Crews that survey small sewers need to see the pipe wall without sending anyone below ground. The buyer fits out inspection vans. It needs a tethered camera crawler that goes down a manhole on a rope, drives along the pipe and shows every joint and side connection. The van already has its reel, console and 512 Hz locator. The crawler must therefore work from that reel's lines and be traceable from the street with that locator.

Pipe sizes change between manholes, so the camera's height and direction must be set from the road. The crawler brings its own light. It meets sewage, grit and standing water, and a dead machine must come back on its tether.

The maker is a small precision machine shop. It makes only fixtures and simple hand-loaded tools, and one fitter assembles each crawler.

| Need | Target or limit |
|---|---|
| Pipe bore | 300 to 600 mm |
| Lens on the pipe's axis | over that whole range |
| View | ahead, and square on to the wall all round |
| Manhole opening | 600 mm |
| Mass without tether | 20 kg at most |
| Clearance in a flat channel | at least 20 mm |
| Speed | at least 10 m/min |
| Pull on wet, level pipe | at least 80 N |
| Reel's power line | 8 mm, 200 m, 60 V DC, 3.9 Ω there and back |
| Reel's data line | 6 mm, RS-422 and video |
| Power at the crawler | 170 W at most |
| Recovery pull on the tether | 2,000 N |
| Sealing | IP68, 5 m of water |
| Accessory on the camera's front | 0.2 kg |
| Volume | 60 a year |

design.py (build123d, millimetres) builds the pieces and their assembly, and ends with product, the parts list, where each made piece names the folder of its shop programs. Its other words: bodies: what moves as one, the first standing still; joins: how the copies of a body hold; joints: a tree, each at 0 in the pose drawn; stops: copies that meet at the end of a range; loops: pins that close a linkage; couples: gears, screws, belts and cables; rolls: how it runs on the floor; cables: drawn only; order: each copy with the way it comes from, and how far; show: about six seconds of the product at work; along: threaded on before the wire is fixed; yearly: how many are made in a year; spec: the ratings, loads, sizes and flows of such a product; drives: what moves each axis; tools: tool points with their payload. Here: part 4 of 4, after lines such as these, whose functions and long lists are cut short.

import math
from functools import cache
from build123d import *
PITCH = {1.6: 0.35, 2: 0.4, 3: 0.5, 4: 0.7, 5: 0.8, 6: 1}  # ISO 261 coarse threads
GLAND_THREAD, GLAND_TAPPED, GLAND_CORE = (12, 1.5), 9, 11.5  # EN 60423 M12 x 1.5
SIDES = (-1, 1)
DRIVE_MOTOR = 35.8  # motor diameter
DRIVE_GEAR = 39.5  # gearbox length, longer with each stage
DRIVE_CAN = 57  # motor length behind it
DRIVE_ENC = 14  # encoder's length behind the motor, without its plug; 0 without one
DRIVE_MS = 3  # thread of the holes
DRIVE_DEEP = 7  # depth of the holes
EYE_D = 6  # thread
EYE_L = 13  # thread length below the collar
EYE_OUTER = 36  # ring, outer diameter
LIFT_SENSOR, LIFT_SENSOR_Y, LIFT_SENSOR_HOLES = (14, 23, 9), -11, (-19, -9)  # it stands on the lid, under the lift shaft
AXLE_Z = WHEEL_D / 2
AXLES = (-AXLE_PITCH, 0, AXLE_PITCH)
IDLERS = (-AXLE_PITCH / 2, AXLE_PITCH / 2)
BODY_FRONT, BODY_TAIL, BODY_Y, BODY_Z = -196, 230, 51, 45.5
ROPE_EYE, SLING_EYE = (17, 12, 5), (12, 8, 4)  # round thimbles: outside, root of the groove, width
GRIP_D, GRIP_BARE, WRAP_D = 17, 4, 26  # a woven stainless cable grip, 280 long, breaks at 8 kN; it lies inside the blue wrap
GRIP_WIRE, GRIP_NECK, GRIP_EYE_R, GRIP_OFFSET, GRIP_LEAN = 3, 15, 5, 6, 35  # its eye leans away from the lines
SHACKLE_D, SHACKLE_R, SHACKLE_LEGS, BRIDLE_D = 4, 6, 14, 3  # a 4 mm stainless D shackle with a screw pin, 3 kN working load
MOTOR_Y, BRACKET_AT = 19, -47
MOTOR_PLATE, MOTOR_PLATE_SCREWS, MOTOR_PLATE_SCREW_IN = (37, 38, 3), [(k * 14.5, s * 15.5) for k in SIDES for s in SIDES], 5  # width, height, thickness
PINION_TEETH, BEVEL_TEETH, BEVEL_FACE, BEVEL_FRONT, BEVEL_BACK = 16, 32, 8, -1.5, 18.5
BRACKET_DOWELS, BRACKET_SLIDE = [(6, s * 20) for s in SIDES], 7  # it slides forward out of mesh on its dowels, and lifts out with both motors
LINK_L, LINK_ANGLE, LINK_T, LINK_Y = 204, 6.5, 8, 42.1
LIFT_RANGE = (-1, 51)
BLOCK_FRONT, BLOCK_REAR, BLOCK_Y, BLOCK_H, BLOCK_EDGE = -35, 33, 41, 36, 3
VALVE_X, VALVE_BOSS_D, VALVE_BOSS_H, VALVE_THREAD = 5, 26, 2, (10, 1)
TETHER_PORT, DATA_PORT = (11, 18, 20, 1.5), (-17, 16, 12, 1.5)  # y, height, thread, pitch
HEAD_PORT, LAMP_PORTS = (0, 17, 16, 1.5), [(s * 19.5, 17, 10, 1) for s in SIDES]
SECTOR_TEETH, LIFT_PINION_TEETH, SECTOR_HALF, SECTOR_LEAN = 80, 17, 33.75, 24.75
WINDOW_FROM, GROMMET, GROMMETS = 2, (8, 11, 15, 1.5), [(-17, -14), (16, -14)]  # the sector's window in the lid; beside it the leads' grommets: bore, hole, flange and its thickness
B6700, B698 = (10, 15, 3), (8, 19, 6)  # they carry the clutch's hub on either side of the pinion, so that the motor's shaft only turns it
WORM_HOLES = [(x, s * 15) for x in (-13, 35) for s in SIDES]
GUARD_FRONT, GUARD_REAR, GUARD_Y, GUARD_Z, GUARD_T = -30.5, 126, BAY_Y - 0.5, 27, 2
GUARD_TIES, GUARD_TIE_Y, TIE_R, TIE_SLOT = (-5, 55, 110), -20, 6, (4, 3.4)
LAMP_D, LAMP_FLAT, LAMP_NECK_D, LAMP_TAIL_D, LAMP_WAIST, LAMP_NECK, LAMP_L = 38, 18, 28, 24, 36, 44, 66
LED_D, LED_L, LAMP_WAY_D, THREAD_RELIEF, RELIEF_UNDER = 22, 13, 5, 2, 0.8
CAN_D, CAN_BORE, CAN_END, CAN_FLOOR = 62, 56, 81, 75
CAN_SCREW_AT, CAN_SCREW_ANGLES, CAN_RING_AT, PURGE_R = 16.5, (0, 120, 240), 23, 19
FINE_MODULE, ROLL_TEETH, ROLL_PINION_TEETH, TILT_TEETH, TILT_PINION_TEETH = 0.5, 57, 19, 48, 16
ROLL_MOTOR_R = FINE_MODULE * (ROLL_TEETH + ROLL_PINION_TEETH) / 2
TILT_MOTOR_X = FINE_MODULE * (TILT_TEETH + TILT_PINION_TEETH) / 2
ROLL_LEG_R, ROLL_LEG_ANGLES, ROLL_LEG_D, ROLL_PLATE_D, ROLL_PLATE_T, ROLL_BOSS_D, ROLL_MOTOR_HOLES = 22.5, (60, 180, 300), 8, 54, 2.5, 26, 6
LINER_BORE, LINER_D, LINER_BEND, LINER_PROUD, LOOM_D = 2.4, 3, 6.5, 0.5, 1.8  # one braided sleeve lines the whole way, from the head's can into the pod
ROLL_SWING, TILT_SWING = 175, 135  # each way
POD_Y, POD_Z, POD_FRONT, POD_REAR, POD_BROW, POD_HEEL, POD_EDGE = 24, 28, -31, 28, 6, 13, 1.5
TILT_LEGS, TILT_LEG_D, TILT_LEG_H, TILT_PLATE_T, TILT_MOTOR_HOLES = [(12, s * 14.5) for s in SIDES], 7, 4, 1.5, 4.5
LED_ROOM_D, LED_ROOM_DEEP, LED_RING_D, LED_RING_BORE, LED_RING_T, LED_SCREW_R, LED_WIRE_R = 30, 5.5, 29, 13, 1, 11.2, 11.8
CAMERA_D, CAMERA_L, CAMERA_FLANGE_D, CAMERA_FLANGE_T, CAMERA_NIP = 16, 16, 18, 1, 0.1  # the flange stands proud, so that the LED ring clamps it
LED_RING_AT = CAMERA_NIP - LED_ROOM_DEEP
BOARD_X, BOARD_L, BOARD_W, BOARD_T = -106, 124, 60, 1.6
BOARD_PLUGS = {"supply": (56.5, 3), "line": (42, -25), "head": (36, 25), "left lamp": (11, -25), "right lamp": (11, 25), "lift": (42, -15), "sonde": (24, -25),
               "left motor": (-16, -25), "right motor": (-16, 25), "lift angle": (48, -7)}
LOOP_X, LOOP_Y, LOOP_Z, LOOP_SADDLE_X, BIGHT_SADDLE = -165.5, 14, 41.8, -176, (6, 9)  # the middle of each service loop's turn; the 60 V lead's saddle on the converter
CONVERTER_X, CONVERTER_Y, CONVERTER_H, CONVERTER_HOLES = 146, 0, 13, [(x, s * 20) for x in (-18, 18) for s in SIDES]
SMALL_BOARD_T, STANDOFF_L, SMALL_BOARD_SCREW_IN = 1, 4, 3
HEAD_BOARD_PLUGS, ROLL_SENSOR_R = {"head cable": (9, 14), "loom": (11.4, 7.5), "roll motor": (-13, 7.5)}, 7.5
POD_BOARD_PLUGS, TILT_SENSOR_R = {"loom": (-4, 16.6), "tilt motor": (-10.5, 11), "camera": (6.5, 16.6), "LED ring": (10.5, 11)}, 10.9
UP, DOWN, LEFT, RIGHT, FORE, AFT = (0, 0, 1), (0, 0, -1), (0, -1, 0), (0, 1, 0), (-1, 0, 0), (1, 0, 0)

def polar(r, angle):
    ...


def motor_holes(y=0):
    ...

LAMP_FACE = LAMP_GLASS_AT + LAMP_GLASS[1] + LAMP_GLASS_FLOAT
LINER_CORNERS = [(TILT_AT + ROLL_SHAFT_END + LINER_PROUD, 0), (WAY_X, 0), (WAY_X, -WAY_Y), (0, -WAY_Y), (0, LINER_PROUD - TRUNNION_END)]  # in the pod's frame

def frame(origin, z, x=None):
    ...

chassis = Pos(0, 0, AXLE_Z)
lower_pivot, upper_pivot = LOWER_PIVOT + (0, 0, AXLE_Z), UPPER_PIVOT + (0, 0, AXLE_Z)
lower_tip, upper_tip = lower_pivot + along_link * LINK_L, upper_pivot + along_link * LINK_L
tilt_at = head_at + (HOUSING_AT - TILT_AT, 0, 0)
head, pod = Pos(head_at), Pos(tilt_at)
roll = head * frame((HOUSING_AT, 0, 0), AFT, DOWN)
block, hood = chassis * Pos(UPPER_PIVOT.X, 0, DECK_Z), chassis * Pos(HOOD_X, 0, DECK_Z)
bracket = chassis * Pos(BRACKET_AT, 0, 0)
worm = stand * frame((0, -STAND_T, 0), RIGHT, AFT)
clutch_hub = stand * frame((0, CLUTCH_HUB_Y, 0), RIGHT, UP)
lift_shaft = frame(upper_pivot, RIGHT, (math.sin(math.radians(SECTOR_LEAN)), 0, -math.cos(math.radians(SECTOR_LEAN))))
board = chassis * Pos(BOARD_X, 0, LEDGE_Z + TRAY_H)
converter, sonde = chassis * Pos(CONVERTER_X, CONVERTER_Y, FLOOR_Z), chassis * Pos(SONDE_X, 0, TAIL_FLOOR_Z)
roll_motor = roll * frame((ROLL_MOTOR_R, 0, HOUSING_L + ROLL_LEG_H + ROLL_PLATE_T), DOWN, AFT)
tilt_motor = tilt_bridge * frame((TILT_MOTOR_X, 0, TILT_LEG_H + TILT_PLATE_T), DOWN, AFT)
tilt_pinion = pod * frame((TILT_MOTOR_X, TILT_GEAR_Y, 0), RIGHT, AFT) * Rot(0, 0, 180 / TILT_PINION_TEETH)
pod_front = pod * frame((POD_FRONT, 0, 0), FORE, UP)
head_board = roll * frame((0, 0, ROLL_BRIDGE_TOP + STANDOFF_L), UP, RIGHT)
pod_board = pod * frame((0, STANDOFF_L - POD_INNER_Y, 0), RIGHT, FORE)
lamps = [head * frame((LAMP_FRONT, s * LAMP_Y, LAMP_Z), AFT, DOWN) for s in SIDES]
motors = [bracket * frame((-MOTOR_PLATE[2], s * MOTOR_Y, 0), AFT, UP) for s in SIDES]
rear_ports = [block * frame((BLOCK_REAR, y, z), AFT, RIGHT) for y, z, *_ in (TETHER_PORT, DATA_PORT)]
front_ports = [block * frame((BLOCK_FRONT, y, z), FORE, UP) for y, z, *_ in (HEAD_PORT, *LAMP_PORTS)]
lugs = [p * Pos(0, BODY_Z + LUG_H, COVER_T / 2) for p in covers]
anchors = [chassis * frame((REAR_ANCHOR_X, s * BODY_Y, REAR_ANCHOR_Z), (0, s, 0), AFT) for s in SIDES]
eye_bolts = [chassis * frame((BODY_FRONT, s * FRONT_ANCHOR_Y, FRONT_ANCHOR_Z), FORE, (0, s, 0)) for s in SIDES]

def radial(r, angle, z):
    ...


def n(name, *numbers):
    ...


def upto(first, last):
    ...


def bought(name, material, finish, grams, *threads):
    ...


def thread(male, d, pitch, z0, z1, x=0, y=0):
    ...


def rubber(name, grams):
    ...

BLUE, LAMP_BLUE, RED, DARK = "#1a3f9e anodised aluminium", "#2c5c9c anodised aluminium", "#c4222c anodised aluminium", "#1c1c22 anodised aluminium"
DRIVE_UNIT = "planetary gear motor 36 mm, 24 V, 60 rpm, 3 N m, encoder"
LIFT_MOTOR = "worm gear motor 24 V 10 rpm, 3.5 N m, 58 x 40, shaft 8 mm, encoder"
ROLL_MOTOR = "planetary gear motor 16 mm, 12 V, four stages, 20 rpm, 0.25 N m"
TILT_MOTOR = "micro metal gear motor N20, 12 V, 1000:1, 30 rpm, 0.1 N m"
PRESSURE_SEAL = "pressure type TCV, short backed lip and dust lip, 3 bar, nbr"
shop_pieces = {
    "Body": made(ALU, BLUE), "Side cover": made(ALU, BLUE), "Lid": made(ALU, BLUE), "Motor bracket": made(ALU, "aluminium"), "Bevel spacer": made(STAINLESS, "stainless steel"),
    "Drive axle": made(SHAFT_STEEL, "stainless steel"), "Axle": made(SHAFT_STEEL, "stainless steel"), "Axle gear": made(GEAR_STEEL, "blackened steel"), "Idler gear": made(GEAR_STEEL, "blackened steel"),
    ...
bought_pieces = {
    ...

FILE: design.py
    "Roll seal": rubber(f"rotary shaft seal 17 x 26 x 5, {PRESSURE_SEAL}", 3), "Tilt seal": rubber(f"rotary shaft seal 10 x 16 x 4, {PRESSURE_SEAL}", 1),
    "Cover seal": rubber("O-ring 285 x 2 NBR", 3.5), "Lid seal": rubber("O-ring 300 x 2 NBR", 3.7), "Block seal": rubber("O-ring 79 x 2 NBR", 1), "Hood seal": rubber("O-ring 76 x 2 NBR", 1),
    "Lamp O-ring": {"bought": "ORING 24x2.5"}, "Can O-ring": {"bought": "ORING 53.5x1.5"}, "Arm O-ring": {"bought": "ORING 11x1.5"}, "Pod O-ring": {"bought": "ORING 46.5x1.5"}, "Window O-ring": {"bought": "ORING 32x1.5"},
    "Shaft O-ring": {"bought": "ORING 9.5x1.5"}, "Trunnion O-ring": {"bought": "ORING 13x1.5"}, "Lift rest": rubber("conical rubber buffer 16 x 14.5", 3),
    "Drive gearbox": bought(DRIVE_UNIT, "steel and zinc", "steel", 181.7, *[thread(False, DRIVE_MS, PITCH[DRIVE_MS], 0, -DRIVE_DEEP, x, y) for x, y in motor_holes()]),
    "Drive motor": bought(DRIVE_UNIT, "zinc steel", "grey zinc steel", 227), "Drive motor shaft": bought(DRIVE_UNIT, "steel C45", "steel", 11),
    "Lift motor": bought(LIFT_MOTOR, "zinc alloy", "zinc alloy", 400, *[thread(False, 4, 0.7, 0, -6, x, y) for x, y in WORM_HOLES]), "Lift motor shaft": bought(LIFT_MOTOR, "steel", "steel", 16),
    "Roll motor": bought(ROLL_MOTOR, "steel", "steel", 34, *[thread(False, 2, 0.4, 0, -4.5, 0, s * ROLL_MOTOR_HOLES) for s in SIDES]), "Roll motor shaft": bought(ROLL_MOTOR, "steel", "steel", 0.7),
    "Tilt motor": bought(TILT_MOTOR, "steel", "zinc steel", 10.5, *[thread(False, 1.6, 0.35, 0, -2, 0, s * TILT_MOTOR_HOLES) for s in SIDES]), "Tilt motor shaft": bought(TILT_MOTOR, "steel", "steel", 0.7),
    "Bevel pinion": bought("bevel pinion module 1.5, 16 teeth, ground hub 12 k5 with D bore 8 x 7, case-hardened, of a matched 2:1 pair", "case-hardening steel 16MnCr5", "steel", 25),
    "Bevel wheel": bought("bevel wheel module 1.5, 32 teeth, keyed hub 20 long, case-hardened, of a matched 2:1 pair", "case-hardening steel 16MnCr5", "steel", 110),
    "Fill valve": bought("gas fill valve M10 x 1, tyre type, with O-ring and sealing cap", "stainless steel 316", "stainless steel", 10, thread(True, *VALVE_THREAD, 0, -6)),
    "Head valve": bought("gas fill valve M5, with O-ring and sealing cap", "stainless steel 316", "stainless steel", 3, thread(True, 5, 0.8, 0, -6)),
    "Rope eye": bought("solid round thimble for 3 mm wire rope, 17 x 5, hole 8 D10, A4", "stainless steel 316", "stainless steel", 4),
    "Sling eye": bought("solid round thimble for 2.5 mm wire rope, 12 x 4, hole 5 D10, A4", "stainless steel 316", "stainless steel", 1.7),
    "Eye bolt": bought("eye bolt M6, 75 kg, stainless A2", "stainless steel 304", "stainless steel", 45, thread(True, EYE_D, 1, 0, -EYE_L)),
    "Wire saddle": bought("wire saddle 12 x 22, self-adhesive base, nylon", "PA6", "white plastic", 0.4),
    "Lamp glass": bought("toughened glass window 30 x 3", "glass", "clear", 5), "Camera window": bought("sapphire window 32 x 2.5", "glass", "clear", 8),
    "LED module": bought("LED spot module 24 V 5 W, 22 x 13, with driver and reflector", "aluminium", "aluminium", 9),
    "Camera": bought("colour camera module 12 V 1 W, 16 x 19, balanced video", "aluminium", "black plastic", 12),
    "Lamp gland": bought("aluminium cable gland M12 x 1.5 with O-ring, cable 3 to 6.5 mm, IP68", "aluminium", LAMP_BLUE, 6, thread(True, *GLAND_THREAD, 0, -6)),
    "Head gland": bought("brass cable gland M12 x 1.5 with O-ring, cable 3 to 6.5 mm, IP68", "brass", "nickel-plated", 15, thread(True, *GLAND_THREAD, 0, -6)),
    "Converter": bought("potted DC-DC converter 18-75 V to 24 V 150 W, chassis mount", "aluminium", "black plastic", 85),
    "Sonde": bought("locating sonde 512 Hz with inclinometer, 5 V 0.3 W, potted", "epoxy", "yellow plastic", 40),  # its coil lies along its top, above the deck and inside the plastic Hood
    # Each socket comes with an O-ring under its flange, and is gas-tight without its plug.
    "Tether socket": bought("sealed bulkhead socket M20, 4 pins, 250 V, 10 A, IP68", "stainless steel 316", "stainless steel", 32, thread(True, 20, 1.5, 0, -9), thread(True, 18, 1, 3, 12)),
    "Tether plug": bought("sealed keyed cable plug M18, 4 pins, 250 V, 10 A, IP68", "stainless steel 316", "#77756c steel", 75, thread(False, 18, 1, 4, 12)),
    "Data socket": bought("sealed bulkhead socket M12, 8 pins, 30 V, 2 A, IP68", "brass", "brass", 14, thread(True, 12, 1.5, 0, -9), thread(True, 12, 1, 3, 12)),
    "Data plug": bought("sealed keyed cable plug M12, 8 pins, 30 V, 2 A, IP68", "brass", "#9a8a58 brass", 32, thread(False, 12, 1, 4, 12)),
    "Head socket": bought("sealed bulkhead socket M16, 17 pins, 30 V, 1.5 A, IP68", "brass", "nickel", 20, thread(True, 16, 1.5, 0, -9), thread(True, 12, 1, 3, 12)),
    "Head plug": bought("sealed keyed cable plug M12, 17 pins, 30 V, 1.5 A, IP68", "brass", "#77756c steel", 35, thread(False, 12, 1, 4, 12)),
    "Lamp socket": bought("sealed bulkhead socket M10, 3 pins, 60 V, 3 A, IP68", "brass", "nickel", 8, thread(True, 10, 1, 0, -9), thread(True, 8, 1, 3, 12)),
    "Lamp plug": bought("sealed keyed cable plug M8, 3 pins, 60 V, 3 A, IP68", "brass", "#77756c steel", 14, thread(False, 8, 1, 4, 12)),
}

SIDE_NAMES = dict(zip(SIDES, ("left", "right")))
bodies, joins, joints, couples, drives, wheels = {"frame": ["Body-1"]}, [], [], [], [], []


def hinge(name, on, moves, at, axis, copies, span=None):
    bodies[moves] = copies
    joints.append({"name": name, "type": "hinge", "on": on, "moves": moves, "at": list(at), "axis": list(axis), **({"range": list(span)} if span else {})})


def join(how, first, *others):
    joins.extend([first, other, how] for other in others)


def put(copies, way, travel):
    return [{"put": [c], "from": list(way), "travel": travel} for c in [copies]] if isinstance(copies, str) else [{"put": copies, "from": list(way), "travel": travel}]


def start(*copies):
    return [{"put": list(copies)}]


def sprung(*copies):
    return [{"put": list(copies), "in_place": "opened"}]


def group(name, steps):
    return [{"group": name, "steps": steps}]


def out_of(place):
    return [round(v, 6) for v in place.z_axis.direction]


def axle_of(k):
    return {1: "Axle-1", 2: "Drive axle-1", 3: "Axle-2", 4: "Axle-3", 5: "Drive axle-2", 6: "Axle-4"}[k]


# ---------------------------------------------------------------- wheel drives
order = start("Body-1") + put(n("Dowel", *upto(1, 4), 7, 8), UP, 100)
join("press", "Body-1", *n("Dowel", *upto(1, 4), 7, 8), *n("Idler pin", *upto(1, 4)))
motor_steps = start("Motor bracket-1")
for i, s in enumerate(SIDES, 1):
    name, y = SIDE_NAMES[s], s * BODY_Y
    drive = f"{name} drive"
    for k, x, where in zip(upto(3 * i - 2, 3 * i), AXLES, ("front", "middle", "rear")):
        parts = [axle_of(k)] + [f"{p}-{k}" for p in ("Axle gear", "Short key", "Body bearing inner", "Bearing inner", "Wheel key", "Wheel hub", "Tyre", "Wheel cap", "Wheel screw", "Circlip")]
        parts += [f"Bevel wheel-{i}", f"Bevel spacer-{i}", f"Bevel key-{i}"] * (x == 0)
        joint = f"{name} {where} axle" if x else drive
        hinge(joint, "frame", f"{name} {where} wheel", (x, y, AXLE_Z), LEFT, parts)
        wheels.append([joint, f"Tyre-{k}"])
        join("press", axle_of(k), f"Axle gear-{k}", f"Body bearing inner-{k}", f"Bearing inner-{k}")
        join("press", f"Side cover-{i}", *n("Axle seal", k, k + 6))
        join("overmould", f"Tyre-{k}", f"Wheel hub-{k}")
    for k, x, where, outer in zip(upto(2 * i - 1, 2 * i), IDLERS, ("front", "rear"), (3 * i - 2, 3 * i)):
        idler = f"{name} {where} idler"
        hinge(idler, "frame", f"{idler} gear", (x, y, AXLE_Z), LEFT, [f"Idler gear-{k}", f"Idler bush-{k}"])
        join("press", f"Idler gear-{k}", f"Idler bush-{k}")
        couples += [{"follows": idler, "drive": drive, "ratio": -1, "between": [f"Idler gear-{k}", f"Axle gear-{3 * i - 1}"]},
                    {"follows": f"{name} {where} axle", "drive": idler, "ratio": -1, "between": [f"Axle gear-{outer}", f"Idler gear-{k}"]}]
    near, far = ([f"Pinion bearing {ring}-{k}" for ring in ("inner", "outer")] for k in (2 * i - 1, 2 * i))
    hinge(f"{name} motor", "frame", f"{name} motor shaft", motors[i - 1].position, AFT, [f"Drive motor shaft-{i}", f"Bevel pinion-{i}", f"Pinion spacer-{i}", near[0], far[0]])
    join("press", f"Bevel pinion-{i}", near[0], far[0])
    join("press", "Motor bracket-1", near[1], far[1])
    couples.append({"follows": f"{name} motor", "drive": drive, "ratio": -s * BEVEL_TEETH / PINION_TEETH, "between": [f"Bevel pinion-{i}", f"Bevel wheel-{i}"]})
    drives.append({"joint": drive, "by": [f"Drive gearbox-{i}", f"Drive motor shaft-{i}"], "rated": 5.4, "peak": 8, "speed": 180, "brake": False})
    # Each bearing is pressed in by its outer ring. The pinion follows, with the far inner ring backed through the bracket's lip, so that no ball is loaded.
    motor_steps += put(far, AFT, 25) + put([f"Pinion spacer-{i}", f"Outer spacer-{i}"], AFT, 20) + put(near, AFT, 10) + put(f"Bevel pinion-{i}", AFT, 25)
    motor_steps += group(f"motor {i}", start(f"Motor plate-{i}") + put([f"Drive gearbox-{i}", f"Drive motor-{i}", f"Drive motor shaft-{i}"], FORE, 30) + put(n("Motor screw", *upto(4 * i - 3, 4 * i)), AFT, 15))
    motor_steps += put(f"@motor {i}", FORE, 25) + put(n("Motor plate screw", *upto(4 * i - 3, 4 * i)), FORE, 125)
for i, s in enumerate(SIDES, 1):
    out, back = (0, s, 0), (0, -s, 0)
    order += [{"put": [f"Bevel wheel-{i}"], "path": [[12, 0, 0], [0, 0, 90]]}] + put(n("Idler pin", 2 * i - 1, 2 * i), out, 20)
    for k in upto(3 * i - 2, 3 * i):
        steps = start(axle_of(k)) + put([f"Bearing inner-{k}", f"Bearing outer-{k}"], back, 65) + put(f"Short key-{k}", AFT, 10) + put(f"Axle gear-{k}", back, 55)
        steps += put([f"Body bearing inner-{k}", f"Body bearing outer-{k}"], back, 45)
        steps += put(f"Bevel spacer-{i}", back, 35) + put(f"Bevel key-{i}", AFT, 10) if k == 3 * i - 1 else sprung(f"Circlip-{k}")
        order += group(f"axle {k}", steps) + put(f"@axle {k}", out, 50)
    order += sprung(f"Circlip-{3 * i - 1}")
    for k in (2 * i - 1, 2 * i):
        order += group(f"idler {k}", start(f"Idler gear-{k}") + put(f"Idler bush-{k}", out, 15)) + put(f"@idler {k}", out, 20)
    three = upto(3 * i - 2, 3 * i)
    order += group(f"cover {i}", start(f"Side cover-{i}") + put(n("Axle seal", *three), back, 35) + put(n("Axle seal", *(k + 6 for k in three)), back, 35) + put(f"Cover seal-{i}", back, 10)
                   + put(f"Sling eye-{i}", UP, 20) + put(f"Sling pin-{i}", back, 20))
    join("press", f"Side cover-{i}", f"Sling pin-{i}")
    order += put(f"@cover {i}", out, 60) + put(n("Cover screw", *upto(12 * i - 11, 12 * i)), out, 25)

# The motors go in after the axles, with their leads plugged in, and come out again through the lid alone.
order += group("drive motors", motor_steps) + [{"put": ["@drive motors"], "path": [[-BRACKET_SLIDE, 0, 0], [0, 0, 100]]}] + put(n("Foot screw", 1, 2), UP, 100)

# ---------------------------------------------------------------- electrics, lift drive and lid
order += put("Converter-1", UP, 100) + put(n("Module screw", *upto(4, 7)), UP, 100) + put("Sonde-1", UP, 40) + put(n("Module screw", 8, 9), UP, 40)
order += group("lift clutch", start("Clutch hub-1") + put(["Stand bearing inner-1", "Stand bearing outer-1"], LEFT, 10) + put("Lift lining-1", RIGHT, 35)
               + group("lift pinion", start("Lift pinion-1") + put("Clutch bush-1", RIGHT, 10)) + put("@lift pinion", RIGHT, 35)
               + put("Lift lining-2", RIGHT, 25) + put("Clutch washer-1", RIGHT, 25) + put("Lift clutch spring-1", RIGHT, 22) + put("Clutch nut-1", RIGHT, 20))
# The cheek's bearing is pressed on by its inner ring, with the hub backed through the stand. The motor has no pilot: its shaft finds its centre in the hub, and its screws are tightened last.
order += group("lift drive", start("Lift motor stand-1") + [{"put": ["@lift clutch"], "path": [[0, B6700[2], 0], [0, 0, 50]]}] + put(["Cheek bearing inner-1", "Cheek bearing outer-1"], RIGHT, 12)
               + put(["Lift motor-1", "Lift motor shaft-1"], LEFT, 25) + put("Set screw-1", UP, 25) + put("Set screw-2", AFT, 25) + put(n("Lift motor screw", *upto(1, 4)), RIGHT, 50))
order += put("@lift drive", UP, 100) + put(n("Foot screw", 3, 4), UP, 100)

order += put("Gear guard-1", UP, 100) + put(n("Module screw", 10, 11, 12), UP, 100)
order += put("Tray-1", UP, 40) + put(n("Module screw", 1, 2, 3), UP, 40) + put("Main board-1", UP, 30) + put(n("Board screw", *upto(1, 6)), UP, 30) + put(n("Wire saddle", 1, 2, 3), UP, 70) + put("Lid seal-1", UP, 10)
# The leads are plugged in with the lid beside the body. Their slack is pressed into the three saddles with the lid held a hand's breadth above it, and only then is it lowered.
lid_steps = group("deck", start("Lid-1") + sprung(*n("Grommet", 1, 2)) + put("Lift sensor-1", UP, 10) + put(n("Sensor screw", 1, 2), DOWN, 12))
lid_steps += start("Deck block-1") + put(n("Dowel", 5, 6), DOWN, 15) + put("Block seal-1", DOWN, 10) + put("@deck", DOWN, 20) + put(n("Foot screw", *upto(5, 8)), DOWN, 20)
lid_steps += group("sector", start("Lift sector-1") + put("Lift magnet-1", LEFT, 5)) + [{"put": ["@sector"], "path": [[0, 7.5, 0], [0, 0, -50]]}]
lid_steps += group("lift shaft", start("Lift shaft-1") + put("Lift key-1", lift_shaft.x_axis.direction, 10)) + put("@lift shaft", RIGHT, 110)
for i, (s, spacer_name) in enumerate(zip(SIDES, ("Long spacer-1", "Short spacer-1")), 1):
    lid_steps += put(spacer_name, (0, s, 0), 55) + put(f"Lift bush-{i}", (0, s, 0), 35) + put(f"Lift seal-{i}", (0, s, 0), 25)
lid_steps += put(["Tether socket-1", "Data socket-1"], AFT, 14) + put(["Head socket-1", *n("Lamp socket", 1, 2)], FORE, 14) + put("Fill valve-1", UP, 12) + put("Lift rest-1", UP, 10)
lid_steps += group("hood", start("Hood-1") + put("Hood seal-1", DOWN, 10)) + put("@hood", UP, 40) + put(n("Hood screw", *upto(1, 6)), DOWN, 15)
order += group("lid", lid_steps) + put("@lid", UP, 60) + put(n("Lid screw", *upto(1, 14)), UP, 50)
join("press", "Deck block-1", *n("Dowel", 5, 6), *n("Lift bush", 1, 2), *n("Lift seal", 1, 2))
join("glue", "Lid-1", "Lift rest-1")
join("glue", "Tray-1", *n("Wire saddle", 1, 2))
join("glue", "Converter-1", "Wire saddle-3")
join("glue", "Lift sector-1", "Lift magnet-1")
join("press", "Lift pinion-1", "Clutch bush-1")
join("press", "Clutch hub-1", "Stand bearing inner-1", "Cheek bearing inner-1")
join("snap", "Lid-1", *n("Grommet", 1, 2))

# ---------------------------------------------------------------- head
# The can and the pod stay open until the head is wired. The braided liner is slid over the loom, whose crimp contacts are bare and staggered.
# Both are laid round the corners through the arm's open port and the hub's chamber, as the left arm goes on. Then the contacts click into their plugs, for the Pod board and the Head board.
# The tilt motor's lead is 185 long and heat-set into a coil. It is plugged in with the right arm held beside the pod's open mouth, and draws itself together under the tilt axis as the cap goes on.
order += group("roll joint", start("Roll housing-1") + put("Stop pin-1", FORE, 10) + put("Roll seal-1", AFT, 30) + put(["Bearing inner-7", "Bearing outer-7"], AFT, 25) + sprung("Bore circlip-1")
               + group("hub", start("Fork hub-1") + group("roll shaft", start("Roll shaft-1") + sprung("Shaft O-ring-1")) + put("@roll shaft", AFT, 25) + put("Lock pin-1", DOWN, 35)) + put("@hub", FORE, 45)
               + put("Roll lining-1", AFT, 30) + put("Roll gear-1", AFT, 30) + put("Roll lining-2", AFT, 25) + put("Clutch washer-2", AFT, 25) + put("Roll clutch spring-1", AFT, 22) + put("Clutch nut-2", AFT, 20)
               + put(["Tail bearing inner-1", "Tail bearing outer-1"], AFT, 12)
               + group("roll drive", start("Roll bridge-1") + put(["Roll motor-1", "Roll motor shaft-1"], AFT, 15) + put(n("Small screw", 1, 2), FORE, 20) + put("Roll pinion-1", FORE, 15)
                       + put("Roll pinion screw-1", DOWN, 10))
               + put("@roll drive", AFT, 20) + put(n("Roll bridge screw", 1, 2, 3), AFT, 25) + put("Magnet shim-1", AFT, 35) + put("Head magnet-1", AFT, 35)
               + put(n("Standoff", 1, 2), AFT, 40) + put("Head board-1", AFT, 40) + put(n("Standoff screw", 1, 2), AFT, 40)
               + sprung("Can O-ring-1"))
order += group("can", start("Head can-1") + put(["Head gland-1", "Head valve-1"], AFT, 12))
order += group("pod", start("Pod shell-1") + put(["Tilt bearing inner-1", "Tilt bearing outer-1"], LEFT, 15) + put("Tilt seal-1", LEFT, 10)
               + put(n("Standoff", 3, 4), RIGHT, 45) + put("Pod board-1", RIGHT, 45) + put(n("Standoff screw", 3, 4), RIGHT, 45) + put("Camera-1", FORE, 30) + put("LED ring-1", FORE, 12)
               + put(n("LED ring screw", 1, 2), FORE, 12) + put("Camera window-1", FORE, 8) + put("Window O-ring-1", FORE, 8) + put("Pod bezel-1", FORE, 8) + put(n("Small screw", *upto(3, 6)), FORE, 12))
order += group("pod cap", start("Pod cap-1") + put(["Tilt bearing inner-2", "Tilt bearing outer-2"], RIGHT, 15) + put("Tilt seal-2", RIGHT, 10) + sprung("Pod O-ring-1"))
order += group("tilt drive", start("Tilt bridge-1") + put(["Tilt motor-1", "Tilt motor shaft-1"], LEFT, 15) + put(n("Tilt motor screw", 1, 2), RIGHT, 12) + put("Tilt pinion-1", RIGHT, 12)
               + put("Tilt pinion screw-1", tilt_pinion.x_axis.direction, 10))
TRUNNIONS = ("Trunnion-1", "Drive trunnion-1")
for i, s in enumerate(SIDES, 1):
    order += group(f"trunnion {i}", start(TRUNNIONS[i - 1]) + put(f"Trunnion O-ring-{i}", (0, s, 0), 10))
order += group("left arm", start("Fork arm-1") + put("@trunnion 1", RIGHT, 12) + put("Stop pin-2", RIGHT, 10) + put("Arm plug-1", AFT, 10))
order += group("right arm", start("Fork arm-2") + put("@trunnion 2", LEFT, 12) + put("Arm plug-2", AFT, 10) + put("@pod cap", LEFT, 20) + put("Tilt spacer-2", LEFT, 16)
               + [step for c in ("Tilt washer-1", "Tilt lining-1", "Tilt gear-1", "Tilt lining-2", "Tilt washer-2", "Tilt clutch spring-1", "Tilt nut-1") for step in put(c, LEFT, 15)]
               + put("@tilt drive", LEFT, 15) + put(n("Tilt bridge screw", 1, 2), LEFT, 20))
lamp_steps = start("Lamp yoke-1")
for i in (1, 2):
    lamp_steps += put(f"Lamp stalk-{i}", UP, 10) + group(f"lamp {i}", start(f"Lamp body-{i}") + put(f"LED module-{i}", FORE, 20) + put(f"Lamp O-ring-{i}", FORE, 8) + put(f"Lamp glass-{i}", FORE, 8)
                                                         + put(f"Lamp bezel-{i}", FORE, 15) + put(f"Lamp gland-{i}", AFT, 12)) + put(f"@lamp {i}", UP, 20) + put(f"Lamp screw-{i}", DOWN, 25)
order += group("lamps", lamp_steps)
order += group("head", start("@roll joint") + put(["Arm dowel-1", "Arm O-ring-1"], LEFT, 12) + put(["Arm dowel-2", "Arm O-ring-2"], RIGHT, 12)
               + put("@left arm", LEFT, 20) + put(n("Arm screw", 1, 2), LEFT, 20) + [{"put": ["Wire liner-1"], "in_place": "threaded"}]
               + put("@pod", RIGHT, 60) + put("Tilt spacer-1", RIGHT, 45) + put("Head magnet-2", RIGHT, 45)
               + put("@right arm", RIGHT, 65) + put(n("Arm screw", 3, 4), RIGHT, 20) + put("Pod screw-1", DOWN, 12) + put("Pod screw-2", UP, 12)
               + put("@can", AFT, 70) + [step for k, a in enumerate(CAN_SCREW_ANGLES, 1) for step in put(f"Can screw-{k}", out_of(roll * radial(1, a, 0)), 15)]
               + put("Cradle-1", DOWN, 40) + put("@lamps", UP, 40) + put(n("Clamp screw", 1, 2), DOWN, 45) + put(n("Pivot washer", 3, 5), LEFT, 5) + put(n("Pivot washer", 4, 6), RIGHT, 5))
join("press", "Roll housing-1", "Roll seal-1", "Stop pin-1")
join("press", "Roll shaft-1", "Fork hub-1", "Bearing inner-7", "Tail bearing inner-1")
join("press", "Fork hub-1", "Lock pin-1", *n("Arm dowel", 1, 2))
join("press", "Fork arm-1", "Stop pin-2")
join("glue", "Roll shaft-1", "Head magnet-1")
join("glue", "Trunnion-1", "Head magnet-2")
join("press", "Pod cap-1", "Tilt bearing outer-2")  # this bearing locates the pod; the other floats
join("clamp", "Head can-1", "Cradle-1", "Lamp yoke-1")
for i, seat in enumerate(("Pod shell-1", "Pod cap-1"), 1):
    join("press", TRUNNIONS[i - 1], f"Fork arm-{i}", f"Tilt bearing inner-{i}")
    join("press", seat, f"Tilt seal-{i}")

# ---------------------------------------------------------------- links, wheels, plugs
for i, s in enumerate(SIDES, 1):
    out, back = (0, s, 0), (0, -s, 0)
    order += group(f"lower link {i}", start(f"Lower link-{i}") + put(n("Pivot bush", i, 2 + i), back, 15)) + put(f"Pivot washer-{i}", out, 5) + put(f"@lower link {i}", UP, 45) + put(f"Pivot screw-{i}", out, 25)
    order += group(f"upper link {i}", start(f"Upper link-{i}") + put(f"Pivot bush-{4 + i}", back, 15))
    order += put(f"Thrust washer-{i}", out, 12) + put(f"@upper link {i}", out, 20) + put(f"Link washer-{i}", out, 10) + put(f"Button screw-{i}", out, 15)
    order += put(f"Rope eye-{i}", out, 10) + put(f"Anchor screw-{i}", out, 30)
    join("press", f"Upper link-{i}", f"Pivot bush-{4 + i}")
    join("press", f"Lower link-{i}", *n("Pivot bush", i, 2 + i))
order += put("@head", UP, 70) + put(n("Pivot screw", 3, 5), LEFT, 25) + put(n("Pivot screw", 4, 6), RIGHT, 25)
order += put(n("Eye bolt", 1, 2), FORE, 18)
for k in upto(1, 6):
    out = LEFT if k < 4 else RIGHT
    order += group(f"wheel {k}", start(f"Wheel hub-{k}") + put(f"Tyre-{k}", out, 45))  # the tyre is vulcanised on its hub, not pushed on
    order += put(f"Wheel key-{k}", AFT, 10) + put(f"@wheel {k}", out, 45) + put(f"Wheel cap-{k}", out, 10) + put(f"Wheel screw-{k}", out, 20)
order += put(["Tether plug-1", "Data plug-1"], AFT, 10) + put(["Head plug-1", *n("Lamp plug", 1, 2)], FORE, 10)

hinge("lift", "frame", "upper links", upper_pivot, RIGHT, ["Lift shaft-1", "Lift key-1", "Lift sector-1", "Lift magnet-1", "Long spacer-1", "Short spacer-1", *n("Upper link", 1, 2), *n("Link washer", 1, 2),
                                                          *n("Thrust washer", 1, 2), *n("Button screw", 1, 2), *n("Pivot bush", 5, 6)], LIFT_RANGE)
hinge("lift motor", "frame", "lift motor shaft", clutch_hub.position, RIGHT,
      [f"{p}-1" for p in ("Lift motor shaft", "Clutch hub", "Lift pinion", "Clutch bush", "Clutch washer", "Lift clutch spring", "Clutch nut", "Stand bearing inner", "Cheek bearing inner")]
      + n("Set screw", 1, 2) + n("Lift lining", 1, 2))
hinge("cradle pin", "upper links", "cradle", upper_tip, RIGHT,
      [f"{p}-1" for p in ("Cradle", "Lamp yoke", "Roll housing", "Head can", "Can O-ring", "Head gland", "Head valve", "Roll seal", "Bore circlip", "Roll bridge", "Roll motor", "Stop pin", "Head board", "Tail bearing outer")]
      + [c for p in ("Clamp screw", "Lamp stalk", "Lamp screw", "Lamp body", "Lamp bezel", "Lamp glass", "Lamp O-ring", "LED module", "Lamp gland", "Small screw", "Standoff", "Standoff screw") for c in n(p, 1, 2)]
      + n("Can screw", 1, 2, 3) + n("Roll bridge screw", 1, 2, 3) + n("Bearing outer", 7) + n("Pivot screw", *upto(3, 6)) + n("Pivot washer", *upto(3, 6)))
for i, s in enumerate(SIDES, 1):
    hinge(f"{SIDE_NAMES[s]} link pin", "frame", f"{SIDE_NAMES[s]} link", lower_pivot + (0, s * (LINK_Y + LINK_T / 2), 0), RIGHT, [f"Lower link-{i}", *n("Pivot bush", i, 2 + i)])
hinge("head roll", "cradle", "fork", roll.position, AFT,
      [f"{p}-1" for p in ("Roll shaft", "Shaft O-ring", "Roll gear", "Roll clutch spring", "Magnet shim", "Tail bearing inner", "Fork hub", "Lock pin", "Wire liner", "Trunnion", "Drive trunnion",
                          "Tilt gear", "Tilt clutch spring", "Tilt nut")] + ["Clutch washer-2", "Clutch nut-2", "Stop pin-2", "Bearing inner-7", *n("Arm screw", *upto(1, 4))]
      + [c for p in ("Fork arm", "Arm dowel", "Arm O-ring", "Arm plug", "Trunnion O-ring", "Tilt bearing inner", "Roll lining", "Tilt lining", "Tilt washer", "Tilt spacer", "Head magnet") for c in n(p, 1, 2)],
      (-ROLL_SWING, ROLL_SWING))
hinge("roll motor", "cradle", "roll motor shaft", roll_motor.position, AFT, ["Roll motor shaft-1", "Roll pinion-1", "Roll pinion screw-1"])
hinge("head tilt", "fork", "pod", tilt_at, RIGHT, [f"{p}-1" for p in ("Pod shell", "Pod cap", "Pod O-ring", "Tilt bridge", "Tilt motor", "Camera", "LED ring", "Camera window", "Window O-ring", "Pod bezel", "Pod board")]
      + [c for p in ("Tilt seal", "Tilt bearing outer", "Pod screw", "Tilt bridge screw", "Tilt motor screw", "LED ring screw") for c in n(p, 1, 2)]
      + n("Small screw", *upto(3, 6)) + n("Standoff", 3, 4) + n("Standoff screw", 3, 4), (-TILT_SWING, TILT_SWING))
hinge("tilt motor", "pod", "tilt motor shaft", tilt_motor.position, RIGHT, ["Tilt motor shaft-1", "Tilt pinion-1", "Tilt pinion screw-1"])
couples += [{"follows": "lift motor", "drive": "lift", "ratio": -SECTOR_TEETH / LIFT_PINION_TEETH, "between": ["Lift pinion-1", "Lift sector-1"]},
            {"follows": "roll motor", "drive": "head roll", "ratio": -ROLL_TEETH / ROLL_PINION_TEETH, "between": ["Roll pinion-1", "Roll gear-1"]},
            {"follows": "tilt motor", "drive": "head tilt", "ratio": TILT_TEETH / TILT_PINION_TEETH, "between": ["Tilt pinion-1", "Tilt gear-1"]}]
# The three peaks are the torques at which the clutches slip. 105 N at the head lifts it by hand, to free a finger or to reach the lid's screws without power.
drives += [{"joint": "lift", "by": ["Lift motor-1", "Lift motor shaft-1"], "rated": 15, "peak": 16.5, "speed": 12, "brake": True},
           {"joint": "head roll", "by": ["Roll motor-1", "Roll motor shaft-1"], "rated": 0.5, "peak": 0.6, "speed": 40, "brake": False},
           {"joint": "head tilt", "by": ["Tilt motor-1", "Tilt motor shaft-1"], "rated": 0.16, "peak": 0.25, "speed": 60, "brake": False}]


# ---------------------------------------------------------------- cables
def cable(d, finish, *runs):
    """runs: a body, a place, and points in that place; three more numbers give a point its direction."""
    stops = [(body, (place * Pos(p[:3])).position, p[3:] and (place * Pos(p[3:])).position - place.position) for body, place, *points in runs for p in points]
    through = []
    for k, (body, at, way) in enumerate(stops):
        legs = [(b[1] - a[1]).normalized() for a, b in zip(stops[max(k - 1, 0):k + 1], stops[max(k - 1, 0) + 1:k + 2])]
        way = (way or sum(legs, Vector())).normalized()
        through.append([body, [round(v, 2) for v in at], [round(v, 3) for v in way]])
    return {"d": d, "finish": finish, "through": through}


def to_board(plug_name, way=-1):
    """Down into a plug of the Main board, heading forward (-1) or aft (1)."""
    x, y = BOARD_PLUGS[plug_name]
    return "frame", board, (x - 8 * way, y, 14.5, way, 0, 0), (x, y, 6.5, *DOWN), (x, y, BOARD_T, *DOWN)


def through_grommet(k, dx, dy, way=-1):
    """Down through the lid, so far from the grommet's middle, and on forward (-1) or aft (1) over the Gear guard."""
    x, y = GROMMETS[k][0] + dx, GROMMETS[k][1] + dy
    return "frame", block, (x, y, 3, *DOWN), (x, y, -3, *DOWN), (x + 9 * way, y, -12, way, 0, 0)


def service_loop(lane, s, r):
    """Forward in its lane and over the Main board, round through that side's saddle, and back: 200 mm of slack, so that the lid can be stood beside the body with its leads plugged in."""
    out, back = s * (LOOP_Y - r), s * (LOOP_Y + r)
    return "frame", chassis, (25, lane, 38, *FORE), (-45, out, LOOP_Z, *FORE), (LOOP_X, out, LOOP_Z, *FORE), (LOOP_X - r, s * LOOP_Y, LOOP_Z, 0, s, 0), (LOOP_X, back, LOOP_Z, *AFT), (-115, back, LOOP_Z, *AFT)


def on_deck(dy, d):
    """Forward along the Gear guard's deck, under its ties."""
    return "frame", chassis, *[(x, GUARD_TIE_Y + dy, GUARD_Z + GUARD_T + d / 2 + 0.1, *FORE) for x in GUARD_TIES[::-1]]


def deck_tie(x):
    r, z = 3.6, GUARD_Z + GUARD_T
    half = [(TIE_R - r, -r, 1, 0), (TIE_R, 0, 0, 1), (TIE_R - r, r, -1, 0)]
    ring = [(x, GUARD_TIE_Y + s * u, z + s * v, 0, s * du, s * dv) for s in SIDES for u, v, du, dv in half]
    return cable(1, "black plastic", ("frame", chassis, *ring, ring[0]))


def coil(body, place, r, turns, pitch):
    return body, place, *[(*polar(r, a), pitch * a / 360, *polar(2 * math.pi * r, a + 90), pitch) for a in range(0, 360 * turns + 1, 90)]


def to_small_board(body, place, at):
    return body, place, (*at, 7, *DOWN), (*at, SMALL_BOARD_T, *DOWN)


def spliced_eye(d, place, root_d, reach, angle):
    """A rope's loop round a thimble that lies flat in its place, and the ferrule that shuts it, at that angle."""
    place, r = place * Rot(0, 0, angle), (root_d + d) / 2 + 0.1
    turn = math.degrees(math.acos(r / reach))
    loop = [(*polar(r, a), 0, *polar(1, a + 90), 0) for a in (turn, 90 + turn / 2, 180, 270 - turn / 2, 360 - turn)]
    return [cable(d, ROPE, ("frame", place, (reach, 0, 0), *loop, (reach, 0, 0))), cable(2.4 * d, "copper", ("frame", place, (reach, 0, 0), (reach + 3.5 * d, 0, 0)))]


def hairpin(d, place, r, legs):
    """A U of steel in a place's YZ plane. Its legs start on z = 0, and go down."""
    return cable(d, ROPE, ("frame", place, (0, -r, 0, *DOWN), (0, -r, -legs, *DOWN), (0, 0, -legs - r, *RIGHT), (0, r, -legs, *UP), (0, r, 0, *UP)))


def tie(d, finish, at, along, r, turns=1, pitch=0, body="frame"):
    """A band round a cable, or the turns of a knot."""
    return cable(d, finish, coil(body, frame(at, along), r, turns, pitch))


def from_front(port, *more):
    return "frame", block, (BLOCK_FRONT + 9, *port[:2], *AFT), *more


def in_liner():
    """The ends of the liner's bends."""
    corners, points = [Vector(c) for c in LINER_CORNERS], []
    for before, corner, after in zip(corners, corners[1:], corners[2:]):
        come, go = (corner - before).normalized(), (after - corner).normalized()
        points += [(*(corner - come * LINER_BEND), *come), (*(corner + go * LINER_BEND), *go)]
    return "fork", pod, (*corners[0], *FORE), *points, (*corners[-1], *RIGHT)


world, WIRE, JACKET, ROPE = Pos(), "grey plastic", "black rubber", "stainless steel"
MOTOR_PLUG = (MOTOR_PLATE[2] + DRIVE_GEAR + DRIVE_CAN + DRIVE_ENC + 2, MOTOR_Y - 0.2 * DRIVE_MOTOR)

SLING_LOOP, BRIDLE_LOOP = (13, -8), (20, -10)  # from the pin to the ferrule, and the bridle's rise in degrees; the sling leaves its eyes level
sling_eyes = [frame(p.position, RIGHT, FORE) for p in lugs]
bridle_eyes = [frame((p * Pos(0, 0, 0.1 + ROPE_EYE[2] / 2)).position, LEFT, AFT) for p in anchors]
grip = frame((319, -25, 82), (-1, -6, -6), (0, 1, -1))
grip_eye = grip * Pos(GRIP_OFFSET, 0, 2) * Rot(0, -GRIP_LEAN, 0)
shackle = grip_eye * frame((0, (GRIP_WIRE + SHACKLE_D) / 2 - GRIP_EYE_R, -GRIP_NECK), RIGHT, UP)  # its pin bears in the grip's eye
WRAP_RUN = [(314, -52, 55), (308, -88, 27), (296, -165, 15), (267, -217, 15), (214, -228, 15), (160, -183, 15), (98, -85, 15), (75, 85, 15), (30, 255, 15), (19, 407, 15), (12, 500, 15)]
wrap = cable(WRAP_D, "#3f5fae plastic", ("frame", grip, (0, 0, GRIP_BARE, *UP)), ("frame", world, *WRAP_RUN))
WRAP_TIES = (1, 2, 4, 5, 6, 10)  # the points of its run at which it is tied
LINES_TIE = (276, -24, 138)

# Supply rails
#   60 V, 5 A    isolated supply and breaker in the surface console -> tether -> Tether socket -> Converter.
#                200 m with two 1 mm2 cores each way are 3.9 ohm and pass 230 W. With every bridge at its limit the Converter draws 167 W: 46 V and 3.7 A.
#                The console's latching stop button cuts it, and with it every drive.
#   24 V, 6 A    Converter -> J1 and the slow 5 A fuse F1 of the Main board: drive motors, lift motor, lamps; 4.5 A with all at their ratings
#   12 V, 1 A    U7 of the Main board, proof against shorts: roll and tilt motors, camera, LED ring
#   5 V, 1 A     U8 of the Main board: controller, line driver, pressure and angle sensors, encoders, sonde; the head's branch has the 0.5 A resettable fuse F4
# Loads and inputs
#   left and right drive motor, 1.5 A, with encoder              bridges U1 and U2, limited to 2.1 A, through the relays K1 and K2; six cores each from J2 and J3
#   relays K1 and K2, 0.01 A each                                switch Q2. They close only to drive, and drop out without power, without commands, or when the rail passes 27 V:
#                                                                hauled back by its tether, the crawler freewheels, and its motors feed nothing into the board
#   lift motor, 0.8 A, with encoder                              bridge U3, limited to 1 A; six cores from J4; its worm holds the lift without power
#   roll and tilt motor, 0.15 A                                  bridges U4 and U5, limited to 0.24 A; J5 -> Head socket -> head cable, 13 cores -> Head board, which feeds the roll motor;
#                                                                a loom of nine AWG 32 cores goes on through the Wire liner to the Pod board, which feeds the tilt motor
#   lift, roll and tilt angle, 0.01 A each                       the Lift sensor by three cores to J11, U2 of the Head board and U1 of the Pod board by J5: analogue inputs of the controller
#   camera 0.1 A and LED ring 0.04 A                             12 V from a four-way and a three-way plug of the Pod board, beside the tilt motor's two-way; the video pair comes back the same way, and passes from J5 to J6
#   left and right lamp, 0.2 A each                              switch Q1 and the 0.5 A resettable fuses F2 and F3; J7 and J8 -> Lamp sockets -> lamp cables
#   sonde with inclinometer, 0.06 A                              J9; four cores
#   body and head pressure                                       U10 on the Main board and U1 on the Head board; the console warns when either falls under 0.7 bar
#   commands (RS-422) and video                                  U9 and J6 -> Data socket -> data line; the controller stops the bridges 0.5 s after the last command
# Nothing moves at power-up or when the stop button is released: a drive runs only while its lever on the console is held.
# The angle sensors are absolute, and read the joints themselves. A clutch that slips loses no position, nothing is zeroed against a stop, and the controller halts each joint short of its stops.
# With an accessory on the camera, a setting on the console halts the tilt at 110 degrees each way, so that it clears the fork.
# The tether's pull goes by the cable grip, its shackle and the bridle into the Rope eyes. With the bridle taut, tether and data line keep 25 mm of slack to their plugs.
cables = [
    cable(3, "red plastic", ("frame", block, (BLOCK_REAR - 9, *TETHER_PORT[:2], -1, -1, 0), (20, -3, 17)), through_grommet(1, 0, 2, 1),
          ("frame", chassis, (130, -9, 37.5), (163, 4, 34), (175, 9, 18, *DOWN), (160, 9, -3, *FORE), (147, 9, -3, *FORE), (136, 20, -6, *RIGHT), (147, 31, -8, *AFT), (160, 29, -7), (168, 17, -7)),  # a bight behind the guard's skirt
          ("frame", converter, (22, 8, 19, *DOWN), (22, 8, CONVERTER_H, *DOWN))),
    cable(3, "red plastic", ("frame", converter, (-14, 1, CONVERTER_H, *UP)), ("frame", chassis, (139, -1, 15), (130, -13, 31.5)), on_deck(2.9, 3),
          ("frame", board, (BOARD_PLUGS["supply"][0] + 12, 3, 5, *FORE), (*BOARD_PLUGS["supply"], 2.5))),
    cable(2.5, WIRE, ("frame", worm, (102, 0, -16.5, *AFT), (111, -9, -16.5, *LEFT), (111, -18, -16.5, *LEFT), (98, -32.6, -16.2, *FORE)), on_deck(-0.2, 2.5), ("frame", chassis, (-35, -17, 35)), to_board("lift")),
    cable(2, WIRE, ("frame", sonde, (-12, 0, 5, *FORE)), ("frame", chassis, (160, -14, 38), (135, -22.8, 33)), on_deck(-2.8, 2), ("frame", chassis, (-45, -29, 35), (-62, -30, 41)), to_board("sonde")),
    *[deck_tie(x) for x in GUARD_TIES],
    cable(2.5, WIRE, ("frame", block, (BLOCK_REAR - 9, *DATA_PORT[:2], *FORE)), through_grommet(1, 0, -2), ("frame", chassis, (55, -19.5, 37.5, *FORE)), service_loop(-19.5, -1, 8), to_board("line", 1)),
    cable(2.5, WIRE, from_front(HEAD_PORT, (-18, -7, 14)), through_grommet(0, 0.5, 2.2), service_loop(-9, 1, 8), to_board("head", 1)),
    cable(2, WIRE, from_front(LAMP_PORTS[0]), through_grommet(0, -1.8, -1.2), service_loop(-14.5, -1, 12.5), to_board("left lamp", 1)),
    cable(2, WIRE, from_front(LAMP_PORTS[1], (-20, 13, 19, *LEFT), (-20, -4, 21, *LEFT), (-19.5, -13, 12, *DOWN)), through_grommet(0, -2.2, 1), service_loop(-12, 1, 12.5), to_board("right lamp", 1)),
    cable(1.5, WIRE, ("frame", block, (-LIFT_SENSOR[0] / 2, -16.5, 8, *FORE)), through_grommet(0, 1.5, -2.5), service_loop(-17, -1, 10.5), to_board("lift angle", 1)),
    *[tie(1, "black plastic", (block * Pos(x, y, 2.2)).position, UP, 4.2) for x, y in GROMMETS],  # a pull on the leads ends at the grommets
    *[cable(2.5, WIRE, ("frame", bracket, (-MOTOR_PLUG[0], s * MOTOR_PLUG[1], 0, *FORE), (-124, s * 20, 6, 0, s, 0.75), (-115, s * 32.5, 16), (-96, s * 34.5, 20)),
            ("frame", board, (-36, s * 34, 4), (-25, s * 27.5, 11.5, 1, -0.4 * s, 0), (*BOARD_PLUGS[f"{SIDE_NAMES[s]} motor"], 6, *DOWN), (*BOARD_PLUGS[f"{SIDE_NAMES[s]} motor"], BOARD_T, *DOWN))) for s in SIDES],

    cable(6, JACKET, ("frame", front_ports[0], (0, 0, 52, *UP)),
          ("upper links", world, (-52, -6, 124, *FORE), (-75, -4, 147, *UP), (-54, 0, 168, *AFT), (-33, 5, 147, *DOWN), (-54, 8, 126, *FORE)),  # a coil gives the lift its slack
          ("cradle", roll, (0, 0, CAN_END + 19, *DOWN), (0, 0, CAN_FLOOR - 1, *DOWN))),
    cable(4, JACKET, ("frame", front_ports[1], (0, 0, 44, *UP)), ("frame", world, (-75, -16, 121), (-128, -12, 120, *FORE), (-141, -25, 120, *LEFT), (-128, -38, 120, *AFT), (-100, -36, 123)),  # a bight on the deck
          ("upper links", world, (-82, -33, 150)), ("cradle", head, (64, -42, 12)),
          ("cradle", lamps[0], (0, 0, LAMP_L + 19, *DOWN), (0, 0, LAMP_FACE + LED_L, *DOWN))),
    cable(4, JACKET, ("frame", front_ports[2], (0, 0, 44, *UP)), ("frame", world, (-60, 16, 121), (-88, 13, 120, *FORE), (-101, 25.5, 120, *RIGHT), (-88, 38, 120, *AFT), (-58, 35, 124)),
          ("upper links", world, (-40, 32, 152)), ("cradle", head, (100, 38, 11), (78, 46, 27)),
          ("cradle", lamps[1], (0, 0, LAMP_L + 19, *DOWN), (0, 0, LAMP_FACE + LED_L, *DOWN))),
    cable(3, WIRE, ("cradle", roll, (0, 0, CAN_FLOOR - 1, *DOWN), (2, 9, 66), (-9, 19, 66, *FORE), (-23, 1, 66, *LEFT), (-13, -14, 65, *AFT), (-5, -4, 63, *RIGHT), (-10, 7, 58)),  # a turn of slack lets the can come off
          to_small_board("cradle", head_board, HEAD_BOARD_PLUGS["head cable"])),
    cable(1.5, WIRE, ("cradle", roll, (ROLL_MOTOR_R - 7.9, 0, 68, *FORE), (0, -10, 60)), to_small_board("cradle", head_board, HEAD_BOARD_PLUGS["roll motor"])),
    cable(LOOM_D, WIRE, ("cradle", head_board, (*HEAD_BOARD_PLUGS["loom"], SMALL_BOARD_T, *UP), (*HEAD_BOARD_PLUGS["loom"], 7, *UP)), ("cradle", roll, (-3.7, 5.7, 55.3), (0, 0, 48.5, *DOWN)), in_liner(),
          ("pod", pod, (0.8, -3.2, 4.2), (2.4, 2.2, 12.2, 0.3, 0, 1)), to_small_board("pod", pod_board, POD_BOARD_PLUGS["loom"])),
    cable(1, WIRE, ("pod", pod, (POD_FRONT - LED_RING_AT + CAMERA_L, -3, 3, *AFT), (-6.2, -1, 8), (-6.2, 1.5, 13, *UP)), to_small_board("pod", pod_board, POD_BOARD_PLUGS["camera"])),
    cable(1, WIRE, ("pod", pod, (TILT_MOTOR_X - 5.6, -20.5, 0, *RIGHT), (TILT_MOTOR_X - 5.6, -15, 0, *RIGHT), (9, -11.5, -5)),
          coil("pod", pod * frame((-1, -11, -15.5), RIGHT, AFT), 5.5, 3, 2), ("pod", pod, (0, -3.5, -21), (-5.5, -2.5, -15.5), (1, -1.5, -9.5), (8.5, -1, -1), (9.5, 1.5, 7, *UP)),
          to_small_board("pod", pod_board, POD_BOARD_PLUGS["tilt motor"])),
    cable(1, WIRE, ("pod", pod, (POD_FRONT - LED_RING_AT, -LED_WIRE_R, 0, *AFT), (-21.5, -LED_WIRE_R, 0, *AFT), (-17.5, -9.5, 3.5), (-17.5, -3, 9.5), (-14, 1, 11, *AFT)), to_small_board("pod", pod_board, POD_BOARD_PLUGS["LED ring"])),

    cable(8, JACKET, ("frame", rear_ports[0], (0, 0, 55, *UP)), ("frame", world, (213, 2, 139), (277, -21, 138), (314, -14, 133), (324, -10, 108)), ("frame", grip, (-1, -2.8, -2, *UP), (-1, -2.8, 10, *UP))),
    cable(6, JACKET, ("frame", rear_ports[1], (0, 0, 46, *UP)), ("frame", world, (210, -22, 136), (275, -28, 137), (318, -22, 133), (331, -13, 107)), ("frame", grip, (0, 4, -2, *UP), (0, 4, 10, *UP))),
    cable(GRIP_D, ROPE, ("frame", grip, (0, 0, 0, *UP)), ("frame", world, *WRAP_RUN[:5])), hairpin(GRIP_WIRE, grip_eye, GRIP_EYE_R, GRIP_NECK),  # the cable grip tightens on both lines as it is pulled
    hairpin(SHACKLE_D, shackle, SHACKLE_R, SHACKLE_LEGS), cable(SHACKLE_D, ROPE, ("frame", shackle, *[(0, s * (SHACKLE_R + SHACKLE_D), 0) for s in SIDES])),  # the shackle and its pin
    wrap, *[tie(2, "white plastic", *wrap["through"][k][1:], WRAP_D / 2 + 0.8) for k in WRAP_TIES],
    tie(3, "white plastic", LINES_TIE, AFT, 10), cable(3, "white plastic", ("frame", Pos(LINES_TIE), (0, 0, 10), (8, 0, 28))),  # holds tether and data line together
    *[part for eye in bridle_eyes for part in spliced_eye(BRIDLE_D, eye, ROPE_EYE[1], *BRIDLE_LOOP)],
    cable(BRIDLE_D, ROPE, ("frame", bridle_eyes[0] * Rot(0, 0, BRIDLE_LOOP[1]), (BRIDLE_LOOP[0], 0, 0, *AFT)), ("frame", world, (270, -47, 77)),
          ("frame", shackle, (0, 0, (SHACKLE_D + BRIDLE_D) / 2 - SHACKLE_LEGS - SHACKLE_R, *FORE)), ("frame", world, (270, 38, 80)),  # the bridle runs through the shackle's bow
          ("frame", bridle_eyes[1] * Rot(0, 0, BRIDLE_LOOP[1]), (BRIDLE_LOOP[0], 0, 0, *FORE))),
    *[tie(2.5, ROPE, (p * Pos(0, 0, EYE_OUTER - 4)).position, RIGHT, 7.5) for p in eye_bolts],
    cable(2.5, ROPE, ("frame", eye_bolts[0], (0, 0, EYE_OUTER + 3.5, *UP)), ("frame", world, (-290, -42, 68), (-332, 0, 62, *RIGHT), (-290, 42, 68)), ("frame", eye_bolts[1], (0, 0, EYE_OUTER + 3.5, *DOWN))),
    # The sling is a wire rope in a yellow hose. Both ends are pinned in the side covers, so that the body takes the whole hoisting load. Slack, it only lies over the links, and they carry it up with them.
    *[part for eye in sling_eyes for part in spliced_eye(2.5, eye, SLING_EYE[1], SLING_LOOP[0], 0)],
    *[cable(2.5, ROPE, ("frame", eye, (SLING_LOOP[0], 0, 0, *AFT)), ("frame", world, (-52, s * 60, 115.5, *FORE), (-66, s * 60, 123, *UP)), (f"{SIDE_NAMES[s]} link", world, (-60, s * 55, 148, -1, 0, 2)))
      for s, eye in zip(SIDES, sling_eyes)],
    cable(8, "#e3dc3c plastic", ("left link", world, (-60, -55, 148, -1, 0, 2), (-67, -43, 172), (-70, 0, 188, *RIGHT), (-67, 43, 172)), ("right link", world, (-60, 55, 148, 1, 0, -2))),
    cable(4, "white plastic", ("left link", world, (-56, -22, 226), (-58, -22, 192), (-74, -22, 173), (-100, -22, 170), (-116, -22, 180), (-125, -22, 208), (-136, -22, 240), (-150, -22, 262))),
    cable(10, "white plastic", ("left link", world, (-150, -22, 260), (-176, -22, 266), (-203, -22, 286), (-287, -22, 350))),
    tie(9, "white plastic", (-156, -22, 261), (-5, 0, 2), 9, turns=4, pitch=9, body="left link"),  # the knot on the hook
]

product = {
    "name": "Six-wheel sewer inspection crawler",
    "yearly": 60,
    "pieces": {**{name: {"folder": name.lower().replace(" ", "_"), **piece} for name, piece in shop_pieces.items()}, **bought_pieces},
    "bodies": bodies, "joins": joins, "joints": joints, "couples": couples, "drives": drives, "order": order, "cables": cables,
    "loops": [{"between": ["cradle", f"{SIDE_NAMES[s]} link"], "at": list(lower_tip + (0, s * (LINK_Y + LINK_T / 2), 0)), "axis": list(RIGHT)} for s in SIDES],
    "stops": [{"joint": "lift", "at": LIFT_RANGE[0], "between": ["Cradle-1", "Lift rest-1"]}, {"joint": "lift", "at": LIFT_RANGE[1], "between": ["Lift sector-1", "Deck block-1"]},
              *[{"joint": "head roll", "at": s * ROLL_SWING, "between": ["Fork hub-1", "Stop pin-1"]} for s in SIDES],
              *[{"joint": "head tilt", "at": s * TILT_SWING, "between": ["Pod shell-1", "Stop pin-2"]} for s in SIDES]],
    "rolls": {"along": list(FORE), "wheels": wheels},
    "tools": [{"on": "Camera window-1", "at": list(pod_front.position), "payload_kg": 0.2}],  # an allowance for a small laser, screwed to the bezel
    "show": [{"move": {"roll": 250}, "seconds": 1.5}, {"move": {"lift": 45}, "seconds": 1.5}, {"light": True, "seconds": 0.3}, {"move": {"head tilt": 90}, "seconds": 0.8},
             {"move": {"head roll": 170}, "seconds": 1.2}, {"move": {"head roll": 0, "head tilt": 0, "lift": 0, "roll": 400}, "seconds": 1.5}],
    "spec": {"grams": 15000, "size": [540, 225, 225], "volts": 60, "watts": 170, "ip": 68,  # the mass is an estimate
             "loads": [*[{"in": housing, "bar": 1} for housing in ("Body-1", "Head can-1", "Pod shell-1")],
                       *[{"joint": joint, "newton_metres": torque} for joint, torque in (("left drive", 8), ("right drive", 8), ("lift", 20), ("head roll", 1), ("head tilt", 0.4))],
                       *[{"on": eye, "newtons": 1100, "way": list(AFT), "at": list(p.position - Vector(AFT) * ROPE_EYE[1] / 2)} for eye, p in zip(n("Rope eye", 1, 2), bridle_eyes)],
                       *[{"on": eye, "newtons": 160, "way": list(UP), "at": list(p.position - Vector(UP) * SLING_EYE[1] / 2)} for eye, p in zip(n("Sling eye", 1, 2), sling_eyes)]]},  # each rope bears in its groove's root
}
